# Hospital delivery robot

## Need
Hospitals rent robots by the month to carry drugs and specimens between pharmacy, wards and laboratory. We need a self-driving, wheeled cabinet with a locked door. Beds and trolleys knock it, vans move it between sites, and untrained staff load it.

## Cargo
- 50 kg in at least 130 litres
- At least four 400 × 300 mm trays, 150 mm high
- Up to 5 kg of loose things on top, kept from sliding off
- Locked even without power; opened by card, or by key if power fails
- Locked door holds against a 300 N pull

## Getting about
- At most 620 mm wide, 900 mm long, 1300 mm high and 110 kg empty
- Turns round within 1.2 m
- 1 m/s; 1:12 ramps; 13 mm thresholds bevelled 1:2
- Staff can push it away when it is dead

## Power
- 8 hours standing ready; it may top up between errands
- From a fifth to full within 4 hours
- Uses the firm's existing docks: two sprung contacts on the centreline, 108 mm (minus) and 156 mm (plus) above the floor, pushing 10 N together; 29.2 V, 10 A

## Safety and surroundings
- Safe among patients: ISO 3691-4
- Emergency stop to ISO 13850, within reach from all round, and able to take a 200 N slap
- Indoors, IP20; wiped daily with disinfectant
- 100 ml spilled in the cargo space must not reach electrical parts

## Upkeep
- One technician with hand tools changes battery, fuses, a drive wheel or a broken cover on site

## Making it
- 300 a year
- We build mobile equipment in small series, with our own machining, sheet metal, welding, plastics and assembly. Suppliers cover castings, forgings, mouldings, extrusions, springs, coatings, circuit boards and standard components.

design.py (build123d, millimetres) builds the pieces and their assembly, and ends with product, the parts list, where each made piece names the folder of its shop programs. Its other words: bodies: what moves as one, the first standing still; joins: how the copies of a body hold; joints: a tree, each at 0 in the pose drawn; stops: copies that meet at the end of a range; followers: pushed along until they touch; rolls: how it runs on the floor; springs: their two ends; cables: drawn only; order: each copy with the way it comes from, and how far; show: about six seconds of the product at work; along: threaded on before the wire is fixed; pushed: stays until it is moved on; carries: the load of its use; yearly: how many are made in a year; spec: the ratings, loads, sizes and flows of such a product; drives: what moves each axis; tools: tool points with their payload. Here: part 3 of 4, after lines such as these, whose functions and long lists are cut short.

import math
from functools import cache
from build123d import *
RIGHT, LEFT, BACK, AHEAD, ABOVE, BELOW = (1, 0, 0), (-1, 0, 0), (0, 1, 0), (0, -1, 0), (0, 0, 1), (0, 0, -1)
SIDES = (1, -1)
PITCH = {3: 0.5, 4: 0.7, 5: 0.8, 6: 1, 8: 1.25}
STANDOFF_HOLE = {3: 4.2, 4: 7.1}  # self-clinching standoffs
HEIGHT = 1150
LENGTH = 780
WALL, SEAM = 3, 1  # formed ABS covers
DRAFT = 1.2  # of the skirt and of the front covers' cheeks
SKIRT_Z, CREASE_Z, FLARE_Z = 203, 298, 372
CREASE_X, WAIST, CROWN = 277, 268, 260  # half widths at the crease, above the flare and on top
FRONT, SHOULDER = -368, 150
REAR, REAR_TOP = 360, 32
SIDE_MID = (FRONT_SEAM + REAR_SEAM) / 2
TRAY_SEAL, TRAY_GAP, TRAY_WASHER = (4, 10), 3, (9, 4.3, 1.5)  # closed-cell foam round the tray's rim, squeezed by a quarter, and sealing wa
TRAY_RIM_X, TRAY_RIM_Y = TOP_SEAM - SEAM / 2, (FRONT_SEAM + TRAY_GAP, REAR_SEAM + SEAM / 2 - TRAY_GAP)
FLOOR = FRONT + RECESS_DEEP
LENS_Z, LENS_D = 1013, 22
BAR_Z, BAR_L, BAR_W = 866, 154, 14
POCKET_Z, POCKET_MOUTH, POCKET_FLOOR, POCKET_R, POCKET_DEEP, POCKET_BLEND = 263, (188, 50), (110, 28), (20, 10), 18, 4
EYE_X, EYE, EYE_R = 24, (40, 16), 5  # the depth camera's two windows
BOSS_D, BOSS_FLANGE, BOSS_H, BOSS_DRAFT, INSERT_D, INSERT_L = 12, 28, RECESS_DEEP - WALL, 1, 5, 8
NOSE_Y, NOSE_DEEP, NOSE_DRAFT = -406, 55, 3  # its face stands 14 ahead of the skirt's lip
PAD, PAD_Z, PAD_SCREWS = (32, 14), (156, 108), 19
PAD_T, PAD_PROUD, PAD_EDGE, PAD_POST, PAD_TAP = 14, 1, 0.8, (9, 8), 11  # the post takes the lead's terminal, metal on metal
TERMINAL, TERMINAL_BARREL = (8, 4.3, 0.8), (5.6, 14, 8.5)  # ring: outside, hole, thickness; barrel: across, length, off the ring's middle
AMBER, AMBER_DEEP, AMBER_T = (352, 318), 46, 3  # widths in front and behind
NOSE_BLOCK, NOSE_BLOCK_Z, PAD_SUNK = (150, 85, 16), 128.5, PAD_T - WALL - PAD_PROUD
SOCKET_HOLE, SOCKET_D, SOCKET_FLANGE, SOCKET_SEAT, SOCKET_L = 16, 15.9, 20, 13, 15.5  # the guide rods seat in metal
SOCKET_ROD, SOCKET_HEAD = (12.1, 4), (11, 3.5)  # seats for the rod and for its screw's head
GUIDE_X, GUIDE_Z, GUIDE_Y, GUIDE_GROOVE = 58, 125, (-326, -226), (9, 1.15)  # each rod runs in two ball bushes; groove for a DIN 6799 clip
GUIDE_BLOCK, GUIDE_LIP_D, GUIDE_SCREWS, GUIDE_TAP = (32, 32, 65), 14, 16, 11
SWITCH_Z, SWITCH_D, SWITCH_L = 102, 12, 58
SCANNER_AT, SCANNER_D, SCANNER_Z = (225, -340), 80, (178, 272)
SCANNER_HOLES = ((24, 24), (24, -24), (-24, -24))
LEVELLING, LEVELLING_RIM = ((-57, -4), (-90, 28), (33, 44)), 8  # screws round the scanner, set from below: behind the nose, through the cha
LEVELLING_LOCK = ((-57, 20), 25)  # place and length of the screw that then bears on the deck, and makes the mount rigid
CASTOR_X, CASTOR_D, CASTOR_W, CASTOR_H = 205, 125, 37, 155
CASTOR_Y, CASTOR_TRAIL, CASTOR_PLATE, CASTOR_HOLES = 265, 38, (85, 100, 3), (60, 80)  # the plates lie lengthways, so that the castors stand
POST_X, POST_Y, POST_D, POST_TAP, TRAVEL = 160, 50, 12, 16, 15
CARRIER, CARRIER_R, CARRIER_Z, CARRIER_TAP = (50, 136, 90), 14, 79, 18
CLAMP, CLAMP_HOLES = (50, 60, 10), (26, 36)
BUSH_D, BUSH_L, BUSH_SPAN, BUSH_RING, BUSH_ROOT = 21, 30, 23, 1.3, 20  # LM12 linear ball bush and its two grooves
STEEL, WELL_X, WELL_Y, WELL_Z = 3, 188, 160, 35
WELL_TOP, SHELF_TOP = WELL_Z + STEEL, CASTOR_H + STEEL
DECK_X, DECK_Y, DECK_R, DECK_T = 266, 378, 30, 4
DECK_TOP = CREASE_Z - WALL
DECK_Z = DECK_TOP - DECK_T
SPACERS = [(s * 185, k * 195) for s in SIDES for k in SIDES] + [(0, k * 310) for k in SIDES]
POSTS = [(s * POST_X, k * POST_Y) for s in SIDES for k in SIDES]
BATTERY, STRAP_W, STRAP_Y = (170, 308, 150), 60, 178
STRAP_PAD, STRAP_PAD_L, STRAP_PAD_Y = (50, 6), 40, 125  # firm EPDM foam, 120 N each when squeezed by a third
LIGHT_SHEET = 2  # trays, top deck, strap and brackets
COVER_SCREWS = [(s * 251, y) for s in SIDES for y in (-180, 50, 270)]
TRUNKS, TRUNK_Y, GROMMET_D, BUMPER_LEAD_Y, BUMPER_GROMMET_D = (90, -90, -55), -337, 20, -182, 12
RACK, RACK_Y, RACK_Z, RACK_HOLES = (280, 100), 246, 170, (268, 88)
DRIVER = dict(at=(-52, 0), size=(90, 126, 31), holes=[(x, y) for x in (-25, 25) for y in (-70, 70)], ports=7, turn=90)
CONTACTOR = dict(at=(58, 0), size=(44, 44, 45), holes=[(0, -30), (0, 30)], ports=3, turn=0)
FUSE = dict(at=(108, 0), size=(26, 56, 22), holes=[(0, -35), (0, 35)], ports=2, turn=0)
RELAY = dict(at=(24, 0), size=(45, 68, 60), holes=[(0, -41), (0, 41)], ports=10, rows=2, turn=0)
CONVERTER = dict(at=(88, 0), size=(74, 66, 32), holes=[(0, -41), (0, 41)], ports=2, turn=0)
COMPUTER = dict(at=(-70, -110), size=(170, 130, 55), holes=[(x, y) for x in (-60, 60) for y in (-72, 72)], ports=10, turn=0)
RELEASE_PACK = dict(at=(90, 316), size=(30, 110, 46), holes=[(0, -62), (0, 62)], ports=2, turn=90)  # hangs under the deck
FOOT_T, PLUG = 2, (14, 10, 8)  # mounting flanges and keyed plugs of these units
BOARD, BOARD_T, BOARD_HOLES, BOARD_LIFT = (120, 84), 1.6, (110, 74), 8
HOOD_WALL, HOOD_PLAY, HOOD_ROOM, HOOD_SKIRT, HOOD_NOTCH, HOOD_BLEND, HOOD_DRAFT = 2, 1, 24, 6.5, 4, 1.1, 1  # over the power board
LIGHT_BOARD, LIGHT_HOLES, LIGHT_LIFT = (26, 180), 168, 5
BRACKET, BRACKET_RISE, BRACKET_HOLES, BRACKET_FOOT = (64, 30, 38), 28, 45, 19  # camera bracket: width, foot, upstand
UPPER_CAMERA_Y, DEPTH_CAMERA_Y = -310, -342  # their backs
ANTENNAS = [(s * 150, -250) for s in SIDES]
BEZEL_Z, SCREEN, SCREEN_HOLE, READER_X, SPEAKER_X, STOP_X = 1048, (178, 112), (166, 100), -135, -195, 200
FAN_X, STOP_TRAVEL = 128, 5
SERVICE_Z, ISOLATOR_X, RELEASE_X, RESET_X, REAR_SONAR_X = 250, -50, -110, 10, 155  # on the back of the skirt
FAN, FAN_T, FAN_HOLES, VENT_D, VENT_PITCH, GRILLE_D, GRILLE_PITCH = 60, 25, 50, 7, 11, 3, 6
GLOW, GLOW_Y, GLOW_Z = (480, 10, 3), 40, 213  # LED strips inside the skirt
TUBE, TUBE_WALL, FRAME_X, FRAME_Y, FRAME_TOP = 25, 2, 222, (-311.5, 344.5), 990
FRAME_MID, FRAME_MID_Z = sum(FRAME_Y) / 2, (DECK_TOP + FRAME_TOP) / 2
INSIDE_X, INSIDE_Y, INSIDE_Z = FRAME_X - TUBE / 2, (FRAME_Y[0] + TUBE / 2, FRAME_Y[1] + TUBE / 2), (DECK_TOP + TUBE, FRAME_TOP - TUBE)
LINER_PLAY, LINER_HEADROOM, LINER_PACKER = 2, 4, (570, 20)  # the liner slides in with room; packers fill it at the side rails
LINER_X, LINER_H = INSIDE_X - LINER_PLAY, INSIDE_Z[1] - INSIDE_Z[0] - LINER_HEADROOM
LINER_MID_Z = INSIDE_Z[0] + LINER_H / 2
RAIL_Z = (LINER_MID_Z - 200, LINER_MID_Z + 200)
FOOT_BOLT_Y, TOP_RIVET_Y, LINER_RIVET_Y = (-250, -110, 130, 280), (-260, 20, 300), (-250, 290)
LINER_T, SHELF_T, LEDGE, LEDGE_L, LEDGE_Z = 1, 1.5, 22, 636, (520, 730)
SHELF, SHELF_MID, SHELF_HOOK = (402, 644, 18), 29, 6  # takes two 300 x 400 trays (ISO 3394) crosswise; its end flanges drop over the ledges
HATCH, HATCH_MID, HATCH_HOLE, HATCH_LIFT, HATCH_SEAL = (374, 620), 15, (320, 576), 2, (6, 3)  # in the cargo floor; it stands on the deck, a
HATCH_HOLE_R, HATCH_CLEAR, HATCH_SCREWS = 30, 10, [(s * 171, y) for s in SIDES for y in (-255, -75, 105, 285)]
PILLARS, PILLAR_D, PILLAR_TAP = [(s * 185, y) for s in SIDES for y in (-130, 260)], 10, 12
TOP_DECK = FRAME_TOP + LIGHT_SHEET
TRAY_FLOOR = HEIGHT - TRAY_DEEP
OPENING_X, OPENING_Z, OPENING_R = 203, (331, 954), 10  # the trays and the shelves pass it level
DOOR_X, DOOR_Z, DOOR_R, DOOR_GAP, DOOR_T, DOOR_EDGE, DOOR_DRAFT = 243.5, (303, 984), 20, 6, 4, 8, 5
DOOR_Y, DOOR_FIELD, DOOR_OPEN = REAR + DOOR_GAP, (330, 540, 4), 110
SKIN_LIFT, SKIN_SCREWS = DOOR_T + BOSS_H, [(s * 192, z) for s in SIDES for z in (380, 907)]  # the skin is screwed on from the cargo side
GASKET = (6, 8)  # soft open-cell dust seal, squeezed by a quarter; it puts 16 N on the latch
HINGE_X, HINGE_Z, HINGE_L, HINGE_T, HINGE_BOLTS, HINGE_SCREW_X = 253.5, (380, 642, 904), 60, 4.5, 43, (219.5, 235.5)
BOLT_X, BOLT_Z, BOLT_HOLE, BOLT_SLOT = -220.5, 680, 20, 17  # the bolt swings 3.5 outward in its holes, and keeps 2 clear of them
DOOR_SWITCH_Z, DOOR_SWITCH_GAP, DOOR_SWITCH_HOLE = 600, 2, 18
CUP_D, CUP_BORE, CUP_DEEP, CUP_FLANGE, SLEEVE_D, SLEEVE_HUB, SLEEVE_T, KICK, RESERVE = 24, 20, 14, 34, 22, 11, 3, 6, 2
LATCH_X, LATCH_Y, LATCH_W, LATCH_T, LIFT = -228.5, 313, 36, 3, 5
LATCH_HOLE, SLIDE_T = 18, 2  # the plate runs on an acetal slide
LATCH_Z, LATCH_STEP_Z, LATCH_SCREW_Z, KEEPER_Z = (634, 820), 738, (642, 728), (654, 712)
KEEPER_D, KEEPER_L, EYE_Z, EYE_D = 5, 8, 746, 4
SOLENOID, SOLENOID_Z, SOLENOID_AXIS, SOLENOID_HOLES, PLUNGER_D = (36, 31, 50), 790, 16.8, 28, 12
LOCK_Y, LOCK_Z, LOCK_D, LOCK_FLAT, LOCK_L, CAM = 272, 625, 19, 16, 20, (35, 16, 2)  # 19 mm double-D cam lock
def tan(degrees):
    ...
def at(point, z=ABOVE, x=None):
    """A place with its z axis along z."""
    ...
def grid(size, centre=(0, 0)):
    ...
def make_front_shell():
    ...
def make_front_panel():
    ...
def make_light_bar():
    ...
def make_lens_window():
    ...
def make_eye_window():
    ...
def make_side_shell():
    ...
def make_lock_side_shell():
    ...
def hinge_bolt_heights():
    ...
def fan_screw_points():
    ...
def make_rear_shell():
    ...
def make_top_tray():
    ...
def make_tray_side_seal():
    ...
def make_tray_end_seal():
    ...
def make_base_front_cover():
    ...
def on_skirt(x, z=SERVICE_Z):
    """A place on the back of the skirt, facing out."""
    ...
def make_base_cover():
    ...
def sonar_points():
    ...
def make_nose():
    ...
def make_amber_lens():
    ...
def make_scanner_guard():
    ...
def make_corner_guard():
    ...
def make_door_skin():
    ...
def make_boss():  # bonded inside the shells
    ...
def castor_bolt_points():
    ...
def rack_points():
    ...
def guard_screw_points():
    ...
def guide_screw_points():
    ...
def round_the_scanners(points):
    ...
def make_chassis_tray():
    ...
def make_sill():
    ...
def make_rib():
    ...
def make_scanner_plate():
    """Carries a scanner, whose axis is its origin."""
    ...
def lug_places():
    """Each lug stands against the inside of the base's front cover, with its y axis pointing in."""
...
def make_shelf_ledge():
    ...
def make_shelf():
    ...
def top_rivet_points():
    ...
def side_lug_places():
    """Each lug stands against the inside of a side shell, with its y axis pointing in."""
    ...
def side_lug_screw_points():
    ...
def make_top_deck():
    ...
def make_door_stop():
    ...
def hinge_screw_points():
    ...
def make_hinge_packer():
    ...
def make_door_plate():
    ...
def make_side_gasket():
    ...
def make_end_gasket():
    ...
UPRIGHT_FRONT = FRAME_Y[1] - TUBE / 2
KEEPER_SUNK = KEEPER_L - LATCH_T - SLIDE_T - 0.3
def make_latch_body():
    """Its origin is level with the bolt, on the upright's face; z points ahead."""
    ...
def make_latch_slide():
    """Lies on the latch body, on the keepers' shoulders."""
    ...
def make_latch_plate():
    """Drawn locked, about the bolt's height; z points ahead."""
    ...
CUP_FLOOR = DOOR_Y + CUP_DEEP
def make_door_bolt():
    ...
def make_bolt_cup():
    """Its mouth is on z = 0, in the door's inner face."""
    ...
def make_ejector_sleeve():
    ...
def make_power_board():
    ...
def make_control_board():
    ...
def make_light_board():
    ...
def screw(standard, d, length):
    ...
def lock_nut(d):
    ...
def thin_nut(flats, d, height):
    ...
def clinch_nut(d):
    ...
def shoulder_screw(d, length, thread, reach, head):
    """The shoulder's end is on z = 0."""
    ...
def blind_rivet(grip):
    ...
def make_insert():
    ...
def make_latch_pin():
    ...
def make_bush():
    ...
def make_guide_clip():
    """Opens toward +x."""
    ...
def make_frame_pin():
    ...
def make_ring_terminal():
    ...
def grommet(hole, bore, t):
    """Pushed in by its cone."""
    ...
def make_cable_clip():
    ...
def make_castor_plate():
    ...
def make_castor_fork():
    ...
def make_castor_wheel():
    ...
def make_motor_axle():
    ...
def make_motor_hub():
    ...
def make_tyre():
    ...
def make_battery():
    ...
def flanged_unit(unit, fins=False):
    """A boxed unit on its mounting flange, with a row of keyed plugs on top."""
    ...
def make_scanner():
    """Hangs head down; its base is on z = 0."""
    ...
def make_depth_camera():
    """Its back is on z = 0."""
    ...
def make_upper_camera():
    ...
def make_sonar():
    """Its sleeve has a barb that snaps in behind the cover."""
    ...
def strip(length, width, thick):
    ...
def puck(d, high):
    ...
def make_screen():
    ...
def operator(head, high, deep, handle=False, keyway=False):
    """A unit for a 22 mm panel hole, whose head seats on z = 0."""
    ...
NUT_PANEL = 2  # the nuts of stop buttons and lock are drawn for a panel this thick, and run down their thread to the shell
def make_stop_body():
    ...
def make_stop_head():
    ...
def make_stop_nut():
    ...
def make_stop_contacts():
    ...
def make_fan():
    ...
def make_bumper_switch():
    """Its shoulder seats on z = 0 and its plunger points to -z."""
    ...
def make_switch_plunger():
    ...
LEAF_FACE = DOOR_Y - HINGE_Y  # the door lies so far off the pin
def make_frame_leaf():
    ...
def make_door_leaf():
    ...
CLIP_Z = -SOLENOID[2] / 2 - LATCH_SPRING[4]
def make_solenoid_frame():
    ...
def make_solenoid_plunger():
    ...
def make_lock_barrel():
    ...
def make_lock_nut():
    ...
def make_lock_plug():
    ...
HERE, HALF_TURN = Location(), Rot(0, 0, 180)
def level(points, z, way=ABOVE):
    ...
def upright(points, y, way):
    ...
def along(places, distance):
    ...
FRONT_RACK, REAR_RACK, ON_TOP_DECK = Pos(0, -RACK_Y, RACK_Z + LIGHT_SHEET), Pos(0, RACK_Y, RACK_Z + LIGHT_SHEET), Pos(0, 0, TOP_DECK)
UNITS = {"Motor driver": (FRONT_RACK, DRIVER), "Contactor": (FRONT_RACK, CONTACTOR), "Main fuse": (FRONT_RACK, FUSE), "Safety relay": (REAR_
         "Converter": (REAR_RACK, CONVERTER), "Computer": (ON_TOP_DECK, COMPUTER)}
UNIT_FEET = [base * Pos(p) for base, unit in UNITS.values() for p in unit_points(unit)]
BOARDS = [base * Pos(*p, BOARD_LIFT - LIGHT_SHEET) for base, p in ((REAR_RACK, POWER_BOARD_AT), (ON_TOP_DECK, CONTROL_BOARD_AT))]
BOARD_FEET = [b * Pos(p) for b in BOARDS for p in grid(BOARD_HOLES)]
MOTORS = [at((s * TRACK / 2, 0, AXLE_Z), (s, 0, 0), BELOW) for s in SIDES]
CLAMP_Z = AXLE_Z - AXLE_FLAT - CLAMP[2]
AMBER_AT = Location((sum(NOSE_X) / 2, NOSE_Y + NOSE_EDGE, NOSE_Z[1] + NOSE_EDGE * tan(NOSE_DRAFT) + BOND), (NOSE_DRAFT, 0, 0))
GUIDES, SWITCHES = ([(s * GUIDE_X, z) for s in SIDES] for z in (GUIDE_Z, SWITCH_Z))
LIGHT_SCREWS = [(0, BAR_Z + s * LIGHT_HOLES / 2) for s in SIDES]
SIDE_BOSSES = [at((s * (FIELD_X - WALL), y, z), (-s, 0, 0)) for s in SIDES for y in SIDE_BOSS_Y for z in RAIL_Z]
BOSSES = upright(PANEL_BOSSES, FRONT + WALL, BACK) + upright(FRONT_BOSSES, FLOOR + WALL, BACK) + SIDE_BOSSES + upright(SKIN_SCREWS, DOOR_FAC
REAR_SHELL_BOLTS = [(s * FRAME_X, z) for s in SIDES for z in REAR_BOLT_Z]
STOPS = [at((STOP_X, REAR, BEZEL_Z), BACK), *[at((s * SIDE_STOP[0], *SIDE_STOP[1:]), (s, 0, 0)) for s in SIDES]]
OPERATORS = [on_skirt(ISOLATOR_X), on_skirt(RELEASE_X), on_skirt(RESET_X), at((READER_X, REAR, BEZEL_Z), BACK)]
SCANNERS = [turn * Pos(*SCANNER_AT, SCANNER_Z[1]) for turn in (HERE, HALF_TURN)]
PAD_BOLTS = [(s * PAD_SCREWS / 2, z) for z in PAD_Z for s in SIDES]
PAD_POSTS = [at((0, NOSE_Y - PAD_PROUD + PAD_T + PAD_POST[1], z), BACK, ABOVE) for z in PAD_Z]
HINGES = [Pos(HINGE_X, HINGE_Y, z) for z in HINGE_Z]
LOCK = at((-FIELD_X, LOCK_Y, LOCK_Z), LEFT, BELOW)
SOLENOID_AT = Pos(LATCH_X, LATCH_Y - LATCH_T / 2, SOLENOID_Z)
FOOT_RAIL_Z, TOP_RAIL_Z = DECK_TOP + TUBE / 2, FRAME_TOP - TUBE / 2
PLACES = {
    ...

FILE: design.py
    "Castor bolt": level(castor_bolt_points(), CASTOR_H - CASTOR_PLATE[2], BELOW),
    "Castor nut": level(castor_bolt_points(), SHELF_TOP),
    "Motor axle": MOTORS,
    "Motor hub": MOTORS,
    "Tyre": MOTORS,
    "Carrier": [Pos(s * POST_X, 0, CARRIER_Z) for s in SIDES],
    "Axle clamp": [Pos(s * POST_X, 0, CLAMP_Z) for s in SIDES],
    "Clamp screw": level([p for s in SIDES for p in grid(CLAMP_HOLES, (s * POST_X, 0))], CLAMP_Z, BELOW),
    "Upper bush": level(POSTS, CARRIER_Z + CARRIER[2] - BUSH_L),
    "Lower bush": level(POSTS, CARRIER_Z + BUSH_L, BELOW),
    "Post": level(POSTS, WELL_TOP),
    "Lower stop": level(POSTS, WELL_TOP),
    "Upper stop": level(POSTS, DECK_Z - UPPER_STOP_L),
    "Wheel spring": level(POSTS, CARRIER_Z + CARRIER[2]),
    "Post screw": level(POSTS, WELL_Z, BELOW) + level(POSTS, DECK_TOP),
    "Battery": [Pos(0, 0, WELL_TOP)],
    "Strap pad": [at((0, s * STRAP_PAD_Y, STRAP_Z - STRAP_PAD[1] / 2), BACK) for s in SIDES],
    "Battery strap": [HERE],
    "Strap screw": level([(0, s * STRAP_Y) for s in SIDES], SHELF_TOP + LIGHT_SHEET),
    "Drive tray": along([FRONT_RACK], -LIGHT_SHEET),
    "Power tray": along([REAR_RACK], -LIGHT_SHEET),
    "Tray screw": level(rack_points(), RACK_Z + LIGHT_SHEET),
    **{name: [base * unit_place(unit)] for name, (base, unit) in UNITS.items()},
    "Release battery": [Pos(0, 0, DECK_Z) * unit_place(RELEASE_PACK) * Rot(180, 0, 0)],
    "Unit nut": [p * at((0, 0, -LIGHT_SHEET), BELOW) for p in UNIT_FEET],
    "Unit screw": along(UNIT_FEET, FOOT_T),
    "Power board": BOARDS[:1],
    "Control board": BOARDS[1:],
    "Board standoff": along(BOARD_FEET, -BOARD_LIFT),
    "Board screw": along(BOARD_FEET[4:], BOARD_T),
    "Power hood": along(BOARDS[:1], BOARD_T),
    "Hood screw": along(BOARD_FEET[:4], BOARD_T + HOOD_WALL),
    "Scanner guard": [HERE, HALF_TURN],
    "Corner guard": [HERE, HALF_TURN],
    "Guard screw": level(guard_screw_points(), CASTOR_H, BELOW),
    "Guide block": [Pos(s * GUIDE_X, y, CASTOR_H) for y in GUIDE_BACK for s in SIDES],
    "Guide bush": [p for y in GUIDE_BACK for p in upright(GUIDES, y - GUIDE_BLOCK[1] + BUSH_L, AHEAD)],
    "Guide block screw": level(guide_screw_points(), SHELF_TOP),
    "Guide rod": upright(GUIDES, ROD_START, BACK),
    "Guide screw": upright(GUIDES, NOSE_BACK - SOCKET_L + SOCKET_HEAD[1], AHEAD),
    "Guide clip": [at((x, GUIDE_BACK[1], z), BACK, ABOVE) for x, z in GUIDES],
    "Bumper stop": upright(GUIDES, NOSE_BACK, BACK),
    "Guide socket": upright(GUIDES, NOSE_BACK, AHEAD),
    "Bumper spring": upright(GUIDES, NOSE_BACK, BACK),
    "Bumper switch": upright(SWITCHES, GUIDE_BACK[0], BACK),
    "Switch plunger": upright(SWITCHES, GUIDE_BACK[0], BACK),
    "Nose": [HERE],
    "Nose block": [at((0, NOSE_BACK, NOSE_BLOCK_Z), AHEAD)],
    "Charging pad": upright([(0, z) for z in PAD_Z], NOSE_Y - PAD_PROUD + PAD_T, AHEAD),
    "Pad screw": upright(PAD_BOLTS, NOSE_Y - PAD_PROUD, AHEAD),
    "Pad nut": upright(PAD_BOLTS, NOSE_BACK, BACK),
    "Ring terminal": PAD_POSTS,
    "Terminal washer": along(PAD_POSTS, TERMINAL[2]),
    "Terminal screw": along(PAD_POSTS, TERMINAL[2] + 0.5),
    "Sonar": upright(sonar_points(), NOSE_Y, AHEAD) + [on_skirt(s * REAR_SONAR_X) for s in SIDES],
    "Amber lens": [AMBER_AT],
    "Amber LED strip": [AMBER_AT * at((0, AMBER_DEEP, AMBER_T / 2), BACK)],
    "Spacer": level(SPACERS, SHELF_TOP),
    "Spacer screw": level(SPACERS, CASTOR_H, BELOW) + level(SPACERS, DECK_TOP),
    "Deck": [Pos(0, 0, DECK_Z)],
    "Cover nut": level(COVER_SCREWS + lug_screw_points(), DECK_Z, BELOW),
    "Grommet": level([(x, TRUNK_Y) for x in TRUNKS], DECK_Z),
    "Frame pin": level(frame_pin_points(), DECK_Z),
    "Scanner": SCANNERS,
    "Scanner plate": SCANNERS,
    "Scanner screw": level(round_the_scanners(SCANNER_HOLES), SCANNER_Z[1] + DECK_T),
    "Levelling standoff": level(round_the_scanners(LEVELLING), DECK_TOP, BELOW),
    "Levelling spring": level(round_the_scanners(LEVELLING), SCANNER_Z[1] + DECK_T),
    "Levelling screw": level(round_the_scanners(LEVELLING), SCANNER_Z[1], BELOW),
    "Levelling lock screw": level(round_the_scanners(LEVELLING_LOCK[:1]), DECK_Z - LEVELLING_LOCK[1], BELOW),
    "Camera bracket": [at((0, DEPTH_CAMERA_Y + LIGHT_SHEET, DECK_Z), BELOW), Pos(0, UPPER_CAMERA_Y, TOP_DECK)],
    "Bracket nut": level(depth_bracket_points(), DECK_TOP) + level(upper_bracket_points(), FRAME_TOP, BELOW) + level(unit_points(RELEASE_PACK), DECK_TOP),
    "Bracket screw": level(depth_bracket_points(), DECK_Z - LIGHT_SHEET, BELOW) + level(upper_bracket_points(), TOP_DECK + LIGHT_SHEET)
                     + level(unit_points(RELEASE_PACK), DECK_Z - FOOT_T, BELOW),
    "Depth camera": [at((0, DEPTH_CAMERA_Y, DECK_Z - BRACKET_RISE), AHEAD)],
    "Upper camera": [at((0, UPPER_CAMERA_Y, TOP_DECK + BRACKET_RISE), AHEAD)],
    "Camera screw": [at((s * BRACKET_HOLES / 2, y + LIGHT_SHEET, z), BACK) for y, z in ((DEPTH_CAMERA_Y, DECK_Z - BRACKET_RISE), (UPPER_CAMERA_Y, TOP_DECK + BRACKET_RISE)) for s in SIDES],
    "Front upright": [Pos(s * FRAME_X, FRAME_Y[0], FRAME_MID_Z) for s in SIDES],
    "Hinge upright": [Pos(FRAME_X, FRAME_Y[1], FRAME_MID_Z)],
    "Latch upright": [Pos(-FRAME_X, FRAME_Y[1], FRAME_MID_Z)],
    "Foot rail": [at((s * FRAME_X, FRAME_MID, FOOT_RAIL_Z), BACK) for s in SIDES],
    "Side rail": [at((s * FRAME_X, FRAME_MID, z), BACK, (s, 0, 0)) for s in SIDES for z in RAIL_Z],
    "Top rail": [at((s * FRAME_X, FRAME_MID, TOP_RAIL_Z), BACK) for s in SIDES],
    "Cross rail": [at((0, y, z), RIGHT, x) for y in FRAME_Y for z, x in ((FOOT_RAIL_Z, AHEAD), (TOP_RAIL_Z, BACK))],
    "Front rail": [at((0, FRAME_Y[0], z), RIGHT, BELOW) for z in RAIL_Z],
    "Frame sleeve": along(BOSSES[4:16], BOSS_H + TUBE_WALL) + upright(REAR_SHELL_BOLTS, INSIDE_Y[1] - TUBE_WALL, AHEAD),
    "Foot sleeve": level(foot_bolt_points(), DECK_TOP + TUBE_WALL),
    "Cable clip": upright([(x, z) for x in TRUNKS for z in RAIL_Z], FRAME_Y[0] - TUBE / 2, AHEAD),
    "Foot bolt": level(foot_bolt_points(), DECK_Z, BELOW),
    "Foot nut": level(foot_bolt_points(), INSIDE_Z[0]),
    "Liner floor": [Pos(0, 0, LINER_MID_Z)],
    "Liner roof": [Location((0, 0, LINER_MID_Z), (0, 180, 0))],
    "Hatch standoff": level(HATCH_SCREWS, DECK_Z),
    "Hatch": [Pos(0, 0, HATCH_Z)],
    "Hatch side seal": [at((s * HATCH_RIM[0], HATCH_MID, HATCH_Z - HATCH_SEAL[1] / 2), BACK) for s in SIDES],
    "Hatch end seal": [at((0, HATCH_MID + s * HATCH_RIM[1], HATCH_Z - HATCH_SEAL[1] / 2), RIGHT) for s in SIDES],
    "Hatch washer": level(HATCH_SCREWS, HATCH_Z + SHELF_T),
    "Hatch screw": level(HATCH_SCREWS, HATCH_Z + SHELF_T + TRAY_WASHER[2]),
    "Liner wall": [at((0, INSIDE_Y[0] + LINER_T, LINER_MID_Z), AHEAD)],
    "Liner packer": [at((s * LINER_X, 0, z), (s, 0, 0)) for s in SIDES for z in RAIL_Z],
    "Shelf ledge": [Location((s * (LINER_X - LINER_T), SHELF_MID, z), (0, 0, 90 + 90 * s)) for s in SIDES for z in LEDGE_Z],
    "Liner rivet": [at((s * (LINER_X - LINER_T), y, z), (-s, 0, 0)) for s in SIDES for y in LINER_RIVET_Y for z in RAIL_Z],
    "Shelf": [Pos(0, SHELF_MID, z) for z in LEDGE_Z],
    "Top deck": [Pos(0, 0, FRAME_TOP)],
    "Deck rivet": level(top_rivet_points(), TOP_DECK),
    "Antenna": level(ANTENNAS, TOP_DECK),
    "Tray pillar": level(PILLARS, TOP_DECK),
    "Pillar screw": level(PILLARS, FRAME_TOP, BELOW) + level(PILLARS, TRAY_FLOOR + TRAY_WASHER[2]),
    "Tray washer": level(PILLARS, TRAY_FLOOR),
    "Latch body": [at((LATCH_X, UPRIGHT_FRONT, BOLT_Z), AHEAD)],
    "Latch plate": [at((LATCH_X, LATCH_Y, BOLT_Z), AHEAD)],
    "Latch slide": [at((LATCH_X, LATCH_Y + SLIDE_T, BOLT_Z), AHEAD)],
    "Keeper screw": upright([(LATCH_X, z) for z in KEEPER_Z], LATCH_Y + SLIDE_T + KEEPER_SUNK, AHEAD),

    "Latch screw": upright([(-FRAME_X, z) for z in LATCH_SCREW_Z], UPRIGHT_FRONT + TUBE_WALL, BACK),
    "Solenoid frame": [SOLENOID_AT],
    "Solenoid plunger": [SOLENOID_AT],
    "Solenoid screw": upright([(LATCH_X, SOLENOID_Z + s * SOLENOID_HOLES / 2) for s in SIDES], UPRIGHT_FRONT, BACK),
    "Latch spring": along([SOLENOID_AT], CLIP_Z),
    "Latch pin": [SOLENOID_AT * at((0, -PLUNGER_D / 2, EYE_Z - SOLENOID_Z), BACK)],
    "Base front cover": [HERE],
    "Eye window": upright([(s * EYE_X, POCKET_Z) for s in SIDES], POCKET_DEEP - LENGTH / 2 + WALL, AHEAD),
    "Cover lug": lug_places(),
    "Base cover": [HERE],
    "Cover screw": level(COVER_SCREWS, CREASE_Z) + level(lug_screw_points(), DECK_TOP + LIGHT_SHEET),
    "Glow strip": [at((s * (CREASE_X - WALL + (CREASE_Z - GLOW_Z) * tan(DRAFT)), GLOW_Y, GLOW_Z), (-s, 0, -tan(DRAFT))) for s in SIDES],
    "Isolator": OPERATORS[:1],
    "Brake release": OPERATORS[1:2],
    "Reset button": OPERATORS[2:3],
    "Card reader": OPERATORS[3:],
    "Panel nut": [p * at((0, 0, -WALL), BELOW) for p in OPERATORS],
    "Fan": [at((FAN_X, REAR - WALL, BEZEL_Z), BACK)],
    "Fan screw": upright(fan_screw_points(), REAR, BACK),
    "Rear shell": [HERE],
    "Rear shell bolt": upright(REAR_SHELL_BOLTS, REAR, BACK),
    "Rear shell nut": upright(REAR_SHELL_BOLTS, UPRIGHT_FRONT, AHEAD),
    "Screen": [at((0, REAR, BEZEL_Z), BACK)],
    "Speaker": [at((SPEAKER_X, REAR - WALL, BEZEL_Z), AHEAD)],
    "Stop button body": STOPS,
    "Stop button head": STOPS,
    "Stop button nut": along(STOPS, NUT_PANEL - WALL),
    "Stop button contacts": STOPS,
    "Door switch": [at((-FRAME_X, DOOR_Y - DOOR_SWITCH_GAP, DOOR_SWITCH_Z), AHEAD)],
    "Door switch nut": upright([(-FRAME_X, DOOR_SWITCH_Z)], UPRIGHT_FRONT, AHEAD),
    "Door stop": upright([(-FRAME_X, DOOR_SWITCH_Z)], INSIDE_Y[1], BACK),
    "Door plate": [at((0, DOOR_Y + DOOR_T, 0), AHEAD)],
    "Door skin": [HERE],
    "Skin screw": upright(SKIN_SCREWS, DOOR_Y, AHEAD),
    "Side gasket": [Pos(s * (OPENING_X + GASKET[0] / 2), DOOR_Y - GASKET[1] / 2, sum(OPENING_Z) / 2) for s in SIDES],
    "End gasket": [at((0, DOOR_Y - GASKET[1] / 2, z + s * GASKET[0] / 2), RIGHT, ABOVE) for s, z in zip(SIDES, OPENING_Z[::-1])],
    "Hinge packer": upright([(FRAME_X, z) for z in HINGE_Z], INSIDE_Y[1], BACK),
    "Frame leaf": HINGES,
    "Door leaf": HINGES,
    "Frame leaf screw": upright([(FRAME_X, z) for z in hinge_bolt_heights()], INSIDE_Y[1] - TUBE_WALL, AHEAD),
    "Door leaf screw": upright(hinge_screw_points(), DOOR_Y + DOOR_T, BACK),
    "Bolt cup": [at((BOLT_X, DOOR_Y, BOLT_Z), BACK)],
    "Door bolt": [at((BOLT_X, CUP_FLOOR, BOLT_Z), AHEAD)],
    "Door bolt screw": [at((BOLT_X, CUP_FLOOR + WALL, BOLT_Z), BACK)],
    "Ejector sleeve": [at((BOLT_X, REAR, BOLT_Z), BACK)],
    "Ejector spring": [at((BOLT_X, REAR + SLEEVE_T, BOLT_Z), BACK)],
    "Side shell": [HERE],
    "Lock side shell": [Location((0, 2 * SIDE_MID, 0), (0, 0, 180))],
    "Side lug": side_lug_places(),
    "Side lug nut": level(side_lug_screw_points(), FRAME_TOP, BELOW),
    "Side lug screw": level(side_lug_screw_points(), TOP_DECK + LIGHT_SHEET),
    "Lock barrel": [LOCK],
    "Lock plug": [LOCK],
    "Lock nut": along([LOCK], NUT_PANEL - WALL),
    "Front shell": [HERE],
    "Front panel": [HERE],
    "Light bar": [at((0, FRONT + WALL, BAR_Z), AHEAD, ABOVE)],
    "Lens window": [at((0, FRONT + WALL + 0.4, LENS_Z), AHEAD)],
    "Light board": [at((0, FLOOR - LIGHT_LIFT, BAR_Z), AHEAD)],
    "Light board spacer": upright(LIGHT_SCREWS, FLOOR, AHEAD),
    "Light board screw": upright(LIGHT_SCREWS, FLOOR - LIGHT_LIFT - BOARD_T, AHEAD),
    "Light board nut": upright(LIGHT_SCREWS, FLOOR + WALL, BACK),
    "Boss": BOSSES,
    "Boss insert": along(BOSSES, BOSS_H),
    "Panel screw": along(BOSSES[:4], BOSS_H + WALL),
    "Shell screw": along(BOSSES[4:8], BOSS_H + TUBE + LINER_T) + along(SIDE_BOSSES, BOSS_H + TUBE + LINER_PLAY + LINER_T),
    "Top tray": [HERE],
    "Tray side seal": [at((s * (TRAY_RIM_X + TRAY_SEAL[0] / 2), sum(TRAY_RIM_Y) / 2, HEIGHT - TRAY_SEAL[1] / 2), BACK) for s in SIDES],
    "Tray end seal": [at((0, y - s * TRAY_SEAL[0] / 2, HEIGHT - TRAY_SEAL[1] / 2), RIGHT) for s, y in zip(SIDES, TRAY_RIM_Y)],
}


def copies(name, piece):
    return [place * piece for place in PLACES[name]]


if __name__ == "__main__":
    assembly = Compound(children=[
        *copies("Chassis tray", make_chassis_tray()),  # Chassis tray
        *copies("Sill", make_sill()),  # Sill
        *copies("Rib", make_rib()),  # Rib
        *copies("Tray standoff", sleeve(STANDOFF_HOLE[4], 4, 15)),  # Tray standoff
        *copies("Strap nut", clinch_nut(6)),  # Strap nut
        *copies("Chassis grommet", grommet(BUMPER_GROMMET_D, 8, STEEL)),  # Chassis grommet
        *copies("Castor plate", make_castor_plate()),  # Castor plate
        *copies("Castor fork", make_castor_fork()),  # Castor fork
        *copies("Castor wheel", make_castor_wheel()),  # Castor wheel
        *copies("Castor bolt", screw("ISO4762", 8, 20)),  # Castor bolt
        *copies("Castor nut", lock_nut(8)),  # Castor nut
        *copies("Motor axle", make_motor_axle()),  # Motor axle
        *copies("Motor hub", make_motor_hub()),  # Motor hub
        *copies("Tyre", make_tyre()),  # Tyre
        *copies("Carrier", make_carrier()),  # Carrier
        *copies("Axle clamp", make_axle_clamp()),  # Axle clamp
        *copies("Clamp screw", screw("ISO4762", 8, 25)),  # Clamp screw
        *copies("Upper bush", make_bush()),  # Upper bush
        *copies("Lower bush", make_bush()),  # Lower bush
        *copies("Post", make_post()),  # Post
        *copies("Lower stop", make_lower_stop()),  # Lower stop
        *copies("Upper stop", make_upper_stop()),  # Upper stop
        *copies("Wheel spring", make_wheel_spring()),  # Wheel spring
        *copies("Post screw", screw("ISO7380", 6, 16)),  # Post screw
        *copies("Battery", make_battery()),  # Battery
        *copies("Strap pad", make_strap_pad()),  # Strap pad
        *copies("Battery strap", make_battery_strap()),  # Battery strap
        *copies("Strap screw", screw("ISO4762", 6, 12)),  # Strap screw
        *copies("Drive tray", make_drive_tray()),  # Drive tray
        *copies("Power tray", make_power_tray()),  # Power tray
        *copies("Tray screw", screw("ISO4762", 4, 8)),  # Tray screw
        *copies("Motor driver", flanged_unit(DRIVER, fins=True)),  # Motor driver
        *copies("Contactor", flanged_unit(CONTACTOR)),  # Contactor
        *copies("Main fuse", flanged_unit(FUSE)),  # Main fuse
        *copies("Safety relay", flanged_unit(RELAY)),  # Safety relay
        *copies("Converter", flanged_unit(CONVERTER, fins=True)),  # Converter
        *copies("Computer", flanged_unit(COMPUTER, fins=True)),  # Computer
        *copies("Release battery", flanged_unit(RELEASE_PACK)),  # Release battery
        *copies("Unit nut", clinch_nut(4)),  # Unit nut
        *copies("Unit screw", screw("ISO4762", 4, 8)),  # Unit screw
        *copies("Power board", make_power_board()),  # Power board
        *copies("Control board", make_control_board()),  # Control board
        *copies("Board standoff", sleeve(STANDOFF_HOLE[3], 3, 8)),  # Board standoff
        *copies("Board screw", screw("ISO4762", 3, 8)),  # Board screw
        *copies("Power hood", make_power_hood()),  # Power hood
        *copies("Hood screw", screw("ISO4762", 3, 8)),  # Hood screw
        *copies("Scanner guard", make_scanner_guard()),  # Scanner guard
        *copies("Corner guard", make_corner_guard()),  # Corner guard
        *copies("Guard screw", screw("ISO4762", 4, 12)),  # Guard screw
        *copies("Guide block", make_guide_block()),  # Guide block
        *copies("Guide bush", make_bush()),  # Guide bush
        *copies("Guide block screw", screw("ISO4762", 4, 12)),  # Guide block screw
        *copies("Guide rod", make_guide_rod()),  # Guide rod
        *copies("Guide screw", screw("ISO7380", 6, 20)),  # Guide screw
        *copies("Guide clip", make_guide_clip()),  # Guide clip
        *copies("Bumper stop", make_bumper_stop()),  # Bumper stop
        *copies("Guide socket", make_guide_socket()),  # Guide socket
        *copies("Bumper spring", make_bumper_spring()),  # Bumper spring
        *copies("Bumper switch", make_bumper_switch()),  # Bumper switch
        *copies("Switch plunger", make_switch_plunger()),  # Switch plunger
        *copies("Nose", make_nose()),  # Nose
        *copies("Nose block", make_nose_block()),  # Nose block
        *copies("Charging pad", make_charging_pad()),  # Charging pad
        *copies("Pad screw", screw("ISO10642", 3, 25)),  # Pad screw
        *copies("Pad nut", lock_nut(3)),  # Pad nut
        *copies("Ring terminal", make_ring_terminal()),  # Ring terminal
        *copies("Terminal washer", sleeve(9, 4.3, 0.5)),  # Terminal washer
        *copies("Terminal screw", screw("ISO4762", 4, 10)),  # Terminal screw
        *copies("Sonar", make_sonar()),  # Sonar
        *copies("Amber lens", make_amber_lens()),  # Amber lens
        *copies("Amber LED strip", strip(300, AMBER_T, 2)),  # Amber LED strip
        *copies("Spacer", make_spacer()),  # Spacer
        *copies("Spacer screw", screw("ISO4762", 8, 20)),  # Spacer screw
        *copies("Deck", make_deck()),  # Deck
        *copies("Cover nut", clinch_nut(4)),  # Cover nut
        *copies("Grommet", grommet(GROMMET_D, 14, DECK_T)),  # Grommet
        *copies("Frame pin", make_frame_pin()),  # Frame pin
        *copies("Scanner", make_scanner()),  # Scanner
        *copies("Scanner plate", make_scanner_plate()),  # Scanner plate
        *copies("Scanner screw", screw("ISO7380", 4, 12)),  # Scanner screw
        *copies("Levelling standoff", sleeve(STANDOFF_HOLE[4], 4, 12)),  # Levelling standoff
        *copies("Levelling spring", make_levelling_spring()),  # Levelling spring
        *copies("Levelling screw", screw("ISO4762", 4, 20)),  # Levelling screw
        *copies("Levelling lock screw", screw("ISO4762", 4, LEVELLING_LOCK[1])),  # Levelling lock screw
        *copies("Camera bracket", make_camera_bracket()),  # Camera bracket
        *copies("Bracket nut", clinch_nut(4)),  # Bracket nut
        *copies("Bracket screw", screw("ISO4762", 4, 10)),  # Bracket screw
        *copies("Depth camera", make_depth_camera()),  # Depth camera
        *copies("Upper camera", make_upper_camera()),  # Upper camera
        *copies("Camera screw", screw("ISO4762", 3, 8)),  # Camera screw
        *copies("Front upright", make_front_upright()),  # Front upright
        *copies("Hinge upright", make_hinge_upright()),  # Hinge upright
        *copies("Latch upright", make_latch_upright()),  # Latch upright
        *copies("Foot rail", make_foot_rail()),  # Foot rail
        *copies("Side rail", make_side_rail()),  # Side rail
        *copies("Top rail", make_top_rail()),  # Top rail
        *copies("Cross rail", make_cross_rail()),  # Cross rail
        *copies("Front rail", make_front_rail()),  # Front rail
        *copies("Frame sleeve", make_frame_sleeve()),  # Frame sleeve
        *copies("Foot sleeve", make_foot_sleeve()),  # Foot sleeve
        *copies("Cable clip", make_cable_clip()),  # Cable clip
        *copies("Foot bolt", screw("ISO4762", 8, 40)),  # Foot bolt
        *copies("Foot nut", lock_nut(8)),  # Foot nut
        *copies("Liner floor", make_liner_floor()),  # Liner floor
        *copies("Liner roof", make_liner_roof()),  # Liner roof
        *copies("Hatch standoff", sleeve(STANDOFF_HOLE[4], 4, 32)),  # Hatch standoff
        *copies("Hatch", make_hatch()),  # Hatch
        *copies("Hatch side seal", make_hatch_side_seal()),  # Hatch side seal
        *copies("Hatch end seal", make_hatch_end_seal()),  # Hatch end seal
        *copies("Hatch washer", sleeve(*TRAY_WASHER)),  # Hatch washer
        *copies("Hatch screw", screw("ISO7380", 4, 10)),  # Hatch screw
        *copies("Liner wall", make_liner_wall()),  # Liner wall
        *copies("Liner packer", make_liner_packer()),  # Liner packer
        *copies("Shelf ledge", make_shelf_ledge()),  # Shelf ledge
        *copies("Liner rivet", blind_rivet(LINER_T + LINER_PLAY + TUBE_WALL)),  # Liner rivet
        *copies("Shelf", make_shelf()),  # Shelf
        *copies("Top deck", make_top_deck()),  # Top deck
        *copies("Deck rivet", blind_rivet(LIGHT_SHEET + TUBE_WALL)),  # Deck rivet
        *copies("Antenna", puck(45, 14)),  # Antenna
        *copies("Tray pillar", make_tray_pillar()),  # Tray pillar
        *copies("Pillar screw", screw("ISO7380", 4, 12)),  # Pillar screw
        *copies("Tray washer", sleeve(*TRAY_WASHER)),  # Tray washer
        *copies("Latch body", make_latch_body()),  # Latch body
        *copies("Latch plate", make_latch_plate()),  # Latch plate
        *copies("Latch slide", make_latch_slide()),  # Latch slide
        *copies("Keeper screw", shoulder_screw(KEEPER_D, KEEPER_L, 4, 8, (9, 4))),  # Keeper screw
        *copies("Latch screw", screw("ISO4762", 4, 12)),  # Latch screw
        *copies("Solenoid frame", make_solenoid_frame()),  # Solenoid frame
        *copies("Solenoid plunger", make_solenoid_plunger()),  # Solenoid plunger
        *copies("Solenoid screw", screw("ISO10642", 4, 6)),  # Solenoid screw
        *copies("Latch spring", make_latch_spring()),  # Latch spring
        *copies("Latch pin", make_latch_pin()),  # Latch pin
        *copies("Base front cover", make_base_front_cover()),  # Base front cover
        *copies("Eye window", make_eye_window()),  # Eye window
        *copies("Cover lug", make_cover_lug()),  # Cover lug
        *copies("Base cover", make_base_cover()),  # Base cover
        *copies("Cover screw", screw("ISO4762", 4, 10)),  # Cover screw
        *copies("Glow strip", strip(*GLOW)),  # Glow strip
        *copies("Isolator", operator(40, 3, 48, handle=True)),  # Isolator
        *copies("Brake release", operator(30, 12, 40, keyway=True)),  # Brake release
        *copies("Reset button", operator(30, 5, 40)),  # Reset button
        *copies("Card reader", operator(46, 7, 26)),  # Card reader
        *copies("Panel nut", thin_nut(27, 22, 5)),  # Panel nut
        *copies("Fan", make_fan()),  # Fan
        *copies("Fan screw", screw("ISO7380", 4, 12)),  # Fan screw
        *copies("Rear shell", make_rear_shell()),  # Rear shell
        *copies("Rear shell bolt", screw("ISO7380", 4, 35)),  # Rear shell bolt
        *copies("Rear shell nut", lock_nut(4)),  # Rear shell nut
        *copies("Screen", make_screen()),  # Screen
        *copies("Speaker", puck(40, 14)),  # Speaker
        *copies("Stop button body", make_stop_body()),  # Stop button body
        *copies("Stop button head", make_stop_head()),  # Stop button head
        *copies("Stop button nut", make_stop_nut()),  # Stop button nut
        *copies("Stop button contacts", make_stop_contacts()),  # Stop button contacts
        *copies("Door switch", puck(8, 46)),  # Door switch
        *copies("Door switch nut", thin_nut(13, 8, 4)),  # Door switch nut
        *copies("Door stop", make_door_stop()),  # Door stop
        *copies("Door plate", make_door_plate()),  # Door plate
        *copies("Door skin", make_door_skin()),  # Door skin
        *copies("Skin screw", screw("ISO7380", 4, 12)),  # Skin screw
        *copies("Side gasket", make_side_gasket()),  # Side gasket
        *copies("End gasket", make_end_gasket()),  # End gasket
        *copies("Hinge packer", make_hinge_packer()),  # Hinge packer
        *copies("Frame leaf", make_frame_leaf()),  # Frame leaf
        *copies("Door leaf", make_door_leaf()),  # Door leaf
        *copies("Frame leaf screw", screw("ISO4762", 5, 10)),  # Frame leaf screw
        *copies("Door leaf screw", screw("ISO4762", 5, 8)),  # Door leaf screw
        *copies("Bolt cup", make_bolt_cup()),  # Bolt cup
        *copies("Door bolt", make_door_bolt()),  # Door bolt
        *copies("Door bolt screw", screw("ISO7380", 4, 10)),  # Door bolt screw
        *copies("Ejector sleeve", make_ejector_sleeve()),  # Ejector sleeve
        *copies("Ejector spring", make_ejector_spring()),  # Ejector spring
        *copies("Side shell", make_side_shell()),  # Side shell
        *copies("Lock side shell", make_lock_side_shell()),  # Lock side shell
        *copies("Side lug", make_side_lug()),  # Side lug
        *copies("Side lug nut", clinch_nut(4)),  # Side lug nut
        *copies("Side lug screw", screw("ISO4762", 4, 8)),  # Side lug screw
        *copies("Lock barrel", make_lock_barrel()),  # Lock barrel
        *copies("Lock plug", make_lock_plug()),  # Lock plug
        *copies("Lock nut", make_lock_nut()),  # Lock nut
        *copies("Front shell", make_front_shell()),  # Front shell
        *copies("Front panel", make_front_panel()),  # Front panel
        *copies("Light bar", make_light_bar()),  # Light bar
        *copies("Lens window", make_lens_window()),  # Lens window
        *copies("Light board", make_light_board()),  # Light board
        *copies("Light board spacer", sleeve(6, 3.2, LIGHT_LIFT)),  # Light board spacer
        *copies("Light board screw", screw("ISO4762", 3, 16)),  # Light board screw
        *copies("Light board nut", lock_nut(3)),  # Light board nut
        *copies("Boss", make_boss()),  # Boss
        *copies("Boss insert", make_insert()),  # Boss insert
        *copies("Panel screw", screw("ISO7380", 4, 10)),  # Panel screw
        *copies("Shell screw", screw("ISO7380", 4, 35)),  # Shell screw
        *copies("Top tray", make_top_tray()),  # Top tray
        *copies("Tray side seal", make_tray_side_seal()),  # Tray side seal
        *copies("Tray end seal", make_tray_end_seal()),  # Tray end seal
    ])


# ---------------------------------------------------------------- the product


def every(*names):
    return [f"{name}-{k + 1}" for name in names for k in range(len(PLACES[name]))]


def some(name, *numbers):
    return [f"{name}-{k}" for k in numbers]


def run(name, first, last):
    return some(name, *range(first, last + 1))


def place_of(copy):
    name, _, number = copy.rpartition("-")
    return PLACES[name][int(number) - 1]


def made(material, finish, *names, **more):
    return {name: {"folder": name.lower().replace(" ", "_"), "material": material, "finish": finish, **more} for name in names}


def sold(what, material, finish, grams, *threads):
    return {"bought": what, "material": material, "finish": finish, "grams": grams, **({"threads": list(threads)} if threads else {})}


def thread(male, d, start, end, pitch=None):
    return {"male": male, "d": d, "pitch": pitch or PITCH[d], "from": list(start), "to": list(end)}


def axial(male, d, start, end, pitch=None):
    return thread(male, d, (0, 0, start), (0, 0, end), pitch)


# Screws that go into metal without a lock nut are set in medium thread-locker
# The liquid cracks ABS, so panel, shell, skin, cover and hood screws and the top tray's pillar screws have a nylon patch instead
# Foot bolts and clamp screws (M8) are drawn to 10 N m, no more: they bear on aluminium sleeves and on the axle clamps' free span
# The door switch's nut is drawn to 1 N m, against the acetal door stop
STANDARD = {
    "Tray standoff": "STANDOFF M4x15", "Strap nut": "CLINCH M6", "Castor bolt": "ISO4762 M8x20", "Castor nut": "ISO7040 M8", "Clamp screw": "ISO4762 M8x25",
    "Post screw": "ISO7380 M6x16", "Strap screw": "ISO4762 M6x12", "Tray screw": "ISO4762 M4x8", "Unit nut": "CLINCH M4", "Unit screw": "ISO4762 M4x8",
    "Board standoff": "STANDOFF M3x8", "Board screw": "ISO4762 M3x8", "Guard screw": "ISO4762 M4x12", "Guide block screw": "ISO4762 M4x12", "Pad screw": "ISO10642 M3x25",
    "Spacer screw": "ISO4762 M8x20", "Cover nut": "CLINCH M4", "Levelling screw": "ISO4762 M4x20", "Bracket nut": "CLINCH M4", "Bracket screw": "ISO4762 M4x10",
    "Camera screw": "ISO4762 M3x8", "Foot bolt": "ISO4762 M8x40", "Foot nut": "ISO7040 M8", "Pillar screw": "ISO7380 M4x12", "Latch screw": "ISO4762 M4x12",
    "Solenoid screw": "ISO10642 M4x6", "Cover screw": "ISO4762 M4x10", "Fan screw": "ISO7380 M4x12", "Rear shell bolt": "ISO7380 M4x35",
    "Rear shell nut": "ISO10511 M4", "Door switch nut": "ISO4035 M8x1", "Frame leaf screw": "ISO4762 M5x10", "Door leaf screw": "ISO4762 M5x8", "Door bolt screw": "ISO7380 M4x10",
    "Light board screw": "ISO4762 M3x16", "Light board nut": "ISO10511 M3", "Boss insert": "INSERT M4x8", "Panel screw": "ISO7380 M4x10", "Shell screw": "ISO7380 M4x35",
    "Hatch standoff": "STANDOFF M4x32", "Hatch screw": "ISO7380 M4x10", "Skin screw": "ISO7380 M4x12", "Hood screw": "ISO4762 M3x8", "Guide screw": "ISO7380 M6x20",
    "Guide clip": "DIN6799 9", "Levelling lock screw": "ISO4762 M4x25", "Side lug nut": "CLINCH M4", "Side lug screw": "ISO4762 M4x8",
    "Pad nut": "ISO10511 M3", "Terminal washer": "DIN137 M4", "Frame pin": "ISO2338 6x12", "Scanner screw": "ISO7380 M4x12", "Levelling standoff": "STANDOFF M4x12",
    "Terminal screw": "ISO4762 M4x10",  # set dry
}
CASTOR = "swivel castor, top plate 100 x 85, 125 x 37 polyurethane, 200 kg"
HUB_MOTOR = "brushless hub motor 6.5 inch, 24 V 250 W, 4 N m at 15 A into a 3:1 planetary stage, with Hall sensors, 4096-line encoder and spring brake (9 N m at the wheel, 24 V 9 W), IP54"
BUSH = "linear ball bush 12 x 21 x 30, standard, 410 N"
LIMIT_SWITCH = "plunger limit switch M12 x 1 x 58, 2 NC, 24 V 2 A, 1.5 mm pretravel, 13.5 mm overtravel"
LATCH_SOLENOID = "pull solenoid 24 V 20 W pulsed, 25 N at 5 mm, 50 frame, without spring or push pin"
STOP_BUTTON = "emergency stop button 22 mm, 40 mm head, twist release, 2 NC"
HINGE = "friction hinge 60, stainless, 0.5 N m, tapped M5, stops at 110 degrees"
CAM_LOCK = "cam lock 19 x 20, cam 35, 2 keys, keyed alike"
CAMERA_THREADS = [thread(False, 3, (s * BRACKET_HOLES / 2, 0, 0), (s * BRACKET_HOLES / 2, 0, 8)) for s in SIDES]
OPERATOR_THREAD = axial(True, 22, 0, -14, 1.5)
WHITE, BLACK = "#f2f2ef plastic", "black plastic"

PIECES = {
    **made("ABS V0", WHITE, "Front shell", "Front panel", "Side shell", "Lock side shell", "Rear shell", "Top tray", "Base front cover", "Base cover", "Nose", "Door skin", "Nose block"),
    **made("ABS", WHITE, "Boss"),
    **made("ABS V0", BLACK, "Power hood"),
    **made("acrylic", "#8c9cff plastic", "Light bar"),
    **made("acrylic", "#ffb01e plastic", "Amber lens"),
    **made("acrylic", "#0c0c10 plastic", "Lens window", "Eye window"),  # smoked, clear to the cameras
    **made("acetal (POM)", BLACK, "Scanner guard", "Corner guard"),
    **made("brass C360", "brass", "Charging pad"),
    **made("mild steel S235", "black paint", "Chassis tray", "Sill", "Rib"),
    **made("mild steel S235", "zinc steel", "Battery strap", "Axle clamp"),
    **made("aluminium 5052-H32", "aluminium", "Deck", "Top deck", "Drive tray", "Power tray", "Cover lug", "Camera bracket", "Door plate", "Hinge packer", "Scanner plate", "Liner packer"),
    **made("aluminium 6061-T6", "aluminium", "Spacer", "Tray pillar", "Carrier", "Latch body", "Guide socket", "Guide block"),
    **made("aluminium 6063-T6", "aluminium", *[name.capitalize() for name in TUBES], "Frame sleeve", "Foot sleeve"),
    **made("stainless steel 303", "stainless steel", "Bolt cup"),
    **made("hardened shaft steel", "chrome", "Post", "Guide rod"),  # ground to h6 and hard chromed as sold
    **made("phosphor bronze", "bronze", "Door bolt"),
    **made("stainless steel 304", "stainless steel", "Liner floor", "Liner roof", "Hatch", "Liner wall", "Shelf ledge", "Shelf", "Latch plate"),
    **made("acetal (POM)", "white plastic", "Ejector sleeve", "Latch slide"),
    **made("spring steel", "steel", "Wheel spring", "Bumper spring", "Levelling spring", "Ejector spring", "Latch spring"),
    **made("rubber NBR", "black rubber", "Lower stop", "Upper stop"),
    **made("rubber PU", "black rubber", "Bumper stop"),  # 90 Shore A: it takes a knock before the bumper switches reach their own end
    **made("foam", "grey rubber", "Side gasket", "End gasket", "Hatch side seal", "Hatch end seal", "Strap pad"),
    **made("foam", "white rubber", "Tray side seal", "Tray end seal"),
    **made("FR4", "green", "Power board", "Control board", "Light board"),
    **made("aluminium 5052-H32", "aluminium", "Side lug"),
    **made("acetal (POM)", "white plastic", "Door stop"),
    **{name: {"bought": size} for name, size in STANDARD.items()},
    "Castor plate": sold(CASTOR, "zinc steel", "zinc steel", 304),
    "Castor fork": sold(CASTOR, "zinc steel", "blackened steel", 430),
    "Castor wheel": sold(CASTOR, "polyurethane rubber on a nylon centre", "#4c4f55 plastic", 358),
    "Motor axle": sold(HUB_MOTOR, "steel and copper", "steel", 2300),
    "Motor hub": sold(HUB_MOTOR, "aluminium", "black paint", 1600),
    "Tyre": sold(HUB_MOTOR, "rubber", "black rubber", 500),
    **{name: sold(BUSH, "bearing steel", "ground steel", 32) for name in ("Upper bush", "Lower bush", "Guide bush")},
    **{name: {**sold(f"aluminium blind rivet 4 mm, dome head, for a grip of {grip} mm", "aluminium AlMg3.5", "aluminium", 0.7), "set": True} for name, grip in (("Liner rivet", 5), ("Deck rivet", 4))},
    "Ring terminal": sold("ring terminal M4, bent 90 degrees, insulated, for 2.5 mm2", "tinned copper", "tin", 1.5),
    **{name: sold("sealing washer 4.3 x 9 x 1.5, stainless with a bonded EPDM face", "stainless steel", "stainless steel", 0.4) for name in ("Tray washer", "Hatch washer")},
    "Keeper screw": sold("shoulder screw 5 x 8, M4, 12.9", "steel", "blackened steel", 3.5, axial(True, 4, -1.75, -8)),
    "Grommet": sold("rubber grommet for a 20 mm hole, bore 14, 4 mm panel", "rubber", "black rubber", 2),
    "Chassis grommet": sold("rubber grommet for a 12 mm hole, bore 8, 3 mm panel", "rubber", "black rubber", 1),
    "Latch pin": sold("slotted spring pin 4 x 12, stainless", "stainless spring steel 301", "stainless steel", 0.7),
    "Cable clip": sold("self-adhesive cable clip, 14 mm", "pa6", "white plastic", 1.5),
    "Light board spacer": sold("nylon spacer 6 x 3.2 x 5", "pa6", "white plastic", 0.1),
    "Panel nut": sold("panel nut M22 x 1.5", "pa6", BLACK, 2, axial(False, 22, 0, 5, 1.5)),
    "Battery": sold("LiFePO4 battery 25.6 V 30 Ah with protection, thermistor and gauge", "abs", "#2a5db0 plastic", 8000),
    "Motor driver": sold("dual hub motor driver 24 V, 2 x 15 A, 30 A peak, CAN, with precharge, safe torque off, and sockets that pass the brake and encoder cores through", "aluminium", "black paint", 430),
    "Contactor": sold("DC contactor 24 V coil 2 W, 60 A, with mirror contact", "pbt", BLACK, 180),
    "Main fuse": sold("MIDI fuse 40 A in holder", "pbt", BLACK, 60),
    "Safety relay": sold("configurable safety relay 24 V 4 W, with two-channel inputs, speed monitor for two encoders, field outputs, reset input and 3 A safety contacts", "pa6", "yellow plastic", 280),
    "Release battery": sold("back-up battery 24 V 0.8 Ah NiMH, with trickle charger 2 W and 2 A fuse", "abs", BLACK, 320),
    "Converter": sold("DC converter 24 V to 12 V, 10 A", "aluminium", "aluminium", 300),
    "Computer": sold("fanless computer 12 V 25 W, two LAN ports, Wi-Fi and 4G", "aluminium", "dark grey paint", 1400),
    "Antenna": sold("adhesive puck antenna, Wi-Fi and 4G", "abs", BLACK, 30),
    "Scanner": sold("safety laser scanner 270 degrees, 24 V 5 W, switchable fields, Ethernet", "aluminium", BLACK, 650, *[thread(False, 4, (x, y, 0), (x, y, -14)) for x, y in SCANNER_HOLES]),
    "Depth camera": sold("stereo depth camera, USB 5 V 2 W", "aluminium", "black paint", 90, *CAMERA_THREADS),
    "Upper camera": sold("colour camera, USB 5 V 1 W", "aluminium", "black paint", 50, *CAMERA_THREADS),
    "Sonar": sold("ultrasonic sensor 13 mm in rubber sleeve, 12 V 0.2 W, RS485", "rubber", "black rubber", 6),
    "Amber LED strip": sold("LED strip 24 V 3 W, amber and red, self-adhesive", "silicone", "white plastic", 6),
    "Glow strip": sold("LED strip 24 V 5 W, amber and red, self-adhesive", "silicone", "#ffb01e plastic", 20),
    "Bumper switch": sold(LIMIT_SWITCH, "brass", "nickel", 40, axial(True, SWITCH_D, 0, -SWITCH_L, 1)),
    "Switch plunger": sold(LIMIT_SWITCH, "stainless steel", "steel", 5),
    "Isolator": sold("battery isolator switch 22 mm, 48 V 50 A", "pa6", "red plastic", 70, OPERATOR_THREAD),
    "Brake release": sold("key switch 22 mm, key held when on, 2 changeover + 1 NC, 24 V 3 A", "pa6", BLACK, 60, OPERATOR_THREAD),
    "Reset button": sold("push button 22 mm, 1 NO, 24 V 3 A", "pa6", "blue plastic", 30, OPERATOR_THREAD),
    "Card reader": sold("RFID card reader for a 22 mm hole, 12 V 1 W, RS485", "pc", BLACK, 40, OPERATOR_THREAD),
    "Fan": sold("filter fan 60 x 25, 12 V 2 W", "pbt", BLACK, 60, *[thread(False, 4, (x, y, 0), (x, y, -FAN_T)) for x, y in grid((FAN_HOLES, FAN_HOLES))]),
    "Screen": sold("7 inch touch screen 12 V 5 W, with adhesive gasket", "abs", BLACK, 380),
    "Speaker": sold("boxed speaker 40 mm, 8 ohm 2 W, with adhesive ring", "abs", BLACK, 25),
    "Stop button body": sold(STOP_BUTTON, "pa6", "yellow plastic", 14, axial(True, 22, -0.5, -13, 1.5)),
    "Stop button head": sold(STOP_BUTTON, "pa6", "red plastic", 14),
    "Stop button nut": sold(STOP_BUTTON, "pa6", "grey plastic", 4, axial(False, 22, -NUT_PANEL, -NUT_PANEL - 6, 1.5)),
    "Stop button contacts": sold(STOP_BUTTON, "pa6", "grey plastic", 28),
    "Door switch": sold("inductive sensor M8 x 1, flush type, 3 mm on any metal, 24 V 0.2 W", "brass", "nickel", 15, axial(True, 8, 0, 45, 1)),
    "Solenoid frame": sold(LATCH_SOLENOID, "zinc steel", "zinc steel", 190, *[thread(False, 4, (0, SOLENOID_AXIS, s * SOLENOID_HOLES / 2), (0, SOLENOID_AXIS - 2.5, s * SOLENOID_HOLES / 2)) for s in SIDES]),
    "Solenoid plunger": sold(LATCH_SOLENOID, "nickel-plated steel", "steel", 45),
    "Frame leaf": sold(HINGE, "stainless steel", "stainless steel", 85, *[thread(False, 5, (FRAME_X - HINGE_X, 0, s * HINGE_BOLTS / 2), (FRAME_X - HINGE_X, -HINGE_T, s * HINGE_BOLTS / 2)) for s in SIDES]),
    "Door leaf": sold(HINGE, "stainless steel", "stainless steel", 55, *[thread(False, 5, (x - HINGE_X, LEAF_FACE, 0), (x - HINGE_X, LEAF_FACE - HINGE_T, 0)) for x in HINGE_SCREW_X]),
    "Lock barrel": sold(CAM_LOCK, "zinc die-cast", "chrome", 21, axial(True, LOCK_D, 0, -LOCK_L, 1)),
    "Lock plug": sold(CAM_LOCK, "zinc die-cast, with a zinc steel cam", "zinc steel", 25),
    "Lock nut": sold(CAM_LOCK, "zinc steel", "zinc steel", 3, axial(False, LOCK_D, -NUT_PANEL, -NUT_PANEL - 3, 1)),
}

HANDS = ("left", "right")  # the robot's own: its left is +x
FOUR = range(1, 5)
NOSE_COPIES = every("Nose", "Nose block", "Charging pad", "Pad screw", "Pad nut", "Ring terminal", "Terminal washer", "Terminal screw", "Amber lens", "Amber LED strip",
                    "Guide rod", "Guide screw", "Guide socket", "Guide clip", "Bumper stop") + run("Sonar", 1, 4)
BODIES = {
    "chassis": ["Chassis tray-1"],
    **{f"{hand} carrier": [*(f"{n}-{k}" for n in ("Carrier", "Axle clamp", "Motor axle")), *run("Clamp screw", 4 * k - 3, 4 * k), *run("Upper bush", 2 * k - 1, 2 * k), *run("Lower bush", 2 * k - 1, 2 * k)]
       for k, hand in enumerate(HANDS, 1)},
    **{f"{hand} wheel": [f"Motor hub-{k}", f"Tyre-{k}"] for k, hand in enumerate(HANDS, 1)},
    **{f"castor fork {k}": [f"Castor fork-{k}"] for k in FOUR},
    **{f"castor wheel {k}": [f"Castor wheel-{k}"] for k in FOUR},
    "nose": NOSE_COPIES,
    **{f"{hand} plunger": [f"Switch plunger-{k}"] for k, hand in enumerate(HANDS, 1)},
    "door": every("Door plate", "Door skin", "Side gasket", "End gasket", "Door leaf", "Door leaf screw", "Bolt cup", "Door bolt", "Door bolt screw", "Skin screw")
            + run("Boss", 17, 20) + run("Boss insert", 17, 20),
    "ejector": every("Ejector sleeve"),
    "latch": every("Latch plate", "Solenoid plunger", "Latch pin"),
    "key": every("Lock plug"),
    **{f"stop button {k}": [f"Stop button head-{k}"] for k in (1, 2, 3)},
}


def joined(how, host, guests):
    return [[guest, host, how] for guest in guests]


UPRIGHTS = (("Front upright-1", "Hinge upright-1"), ("Front upright-2", "Latch upright-1"))
RAILS = [[f"Foot rail-{k}", *run("Side rail", 2 * k - 1, 2 * k), f"Top rail-{k}"] for k in (1, 2)]
FRONT_RAILS, REAR_RAILS = some("Cross rail", 1, 2) + every("Front rail"), some("Cross rail", 3, 4)
SHELLS = ("Front panel-1", "Front shell-1", "Side shell-1", "Lock side shell-1", "Door skin-1")
JOINS = [
    *joined("weld", "Chassis tray-1", every("Sill", "Rib")),  # MIG fillets; under the tray, the sills' stop short of the castor plates
    *[j for ends, rails in zip(UPRIGHTS, RAILS) for end in ends for j in joined("weld", end, rails)],  # TIG, dressed flush
    *[j for front, rear in UPRIGHTS for j in joined("weld", front, FRONT_RAILS) + joined("weld", rear, REAR_RAILS)],
    ["Liner floor-1", "Liner roof-1", "weld"], *joined("weld", "Liner wall-1", every("Liner floor", "Liner roof")),  # TIG corner seams
    *joined("weld", "Liner roof-1", some("Shelf ledge", 1, 2)), *joined("weld", "Liner floor-1", some("Shelf ledge", 3, 4)),  # spot welds; four rivets a side take the shelves' load into the side rails
    *[j for k in (1, 2) for j in joined("rests", f"Shelf ledge-{k}", [f"Shelf-{k}"]) + joined("rests", f"Shelf ledge-{k + 2}", [f"Shelf-{k}"])],

    *joined("press", "Chassis tray-1", every("Tray standoff", "Strap nut")),
    *joined("press", "Deck-1", every("Hatch standoff", "Levelling standoff", "Frame pin")), *joined("glue", "Hatch-1", every("Hatch side seal", "Hatch end seal")),
    *joined("glue", "Top tray-1", every("Tray side seal", "Tray end seal")),
    *joined("snap", "Deck-1", every("Grommet")), ["Chassis grommet-1", "Chassis tray-1", "snap"],
    *joined("press", "Drive tray-1", run("Unit nut", 1, 8)),
    *joined("press", "Power tray-1", run("Unit nut", 9, 12) + run("Board standoff", 1, 4)),
    *joined("press", "Top deck-1", run("Unit nut", 13, 16) + run("Board standoff", 5, 8) + some("Bracket nut", 3, 4) + every("Side lug nut")),
    *joined("press", "Deck-1", every("Cover nut") + some("Bracket nut", 1, 2, 5, 6)),
    *[[f"{n}-{k}", f"Carrier-{(k + 1) // 2}", "glue"] for n in ("Upper bush", "Lower bush") for k in FOUR],  # retaining compound
    *[[f"Guide bush-{k}", f"Guide block-{k}", "glue"] for k in FOUR],
    *[[f"{n}-{k}", f"Guide rod-{k}", how] for n, how in (("Bumper stop", "press"), ("Guide clip", "snap")) for k in (1, 2)],
    *[[f"{n}-{k}", f"Post-{k}", "press"] for n in ("Upper stop", "Lower stop") for k in FOUR],  # rubber, stretched 3 % over the posts
    *[[boss, insert, "overmould"] for insert, boss in zip(every("Boss insert"), every("Boss"))],
    *joined("snap", "Nose-1", run("Sonar", 1, 4)), *joined("snap", "Base cover-1", run("Sonar", 5, 6)),
    ["Latch pin-1", "Solenoid plunger-1", "press"],
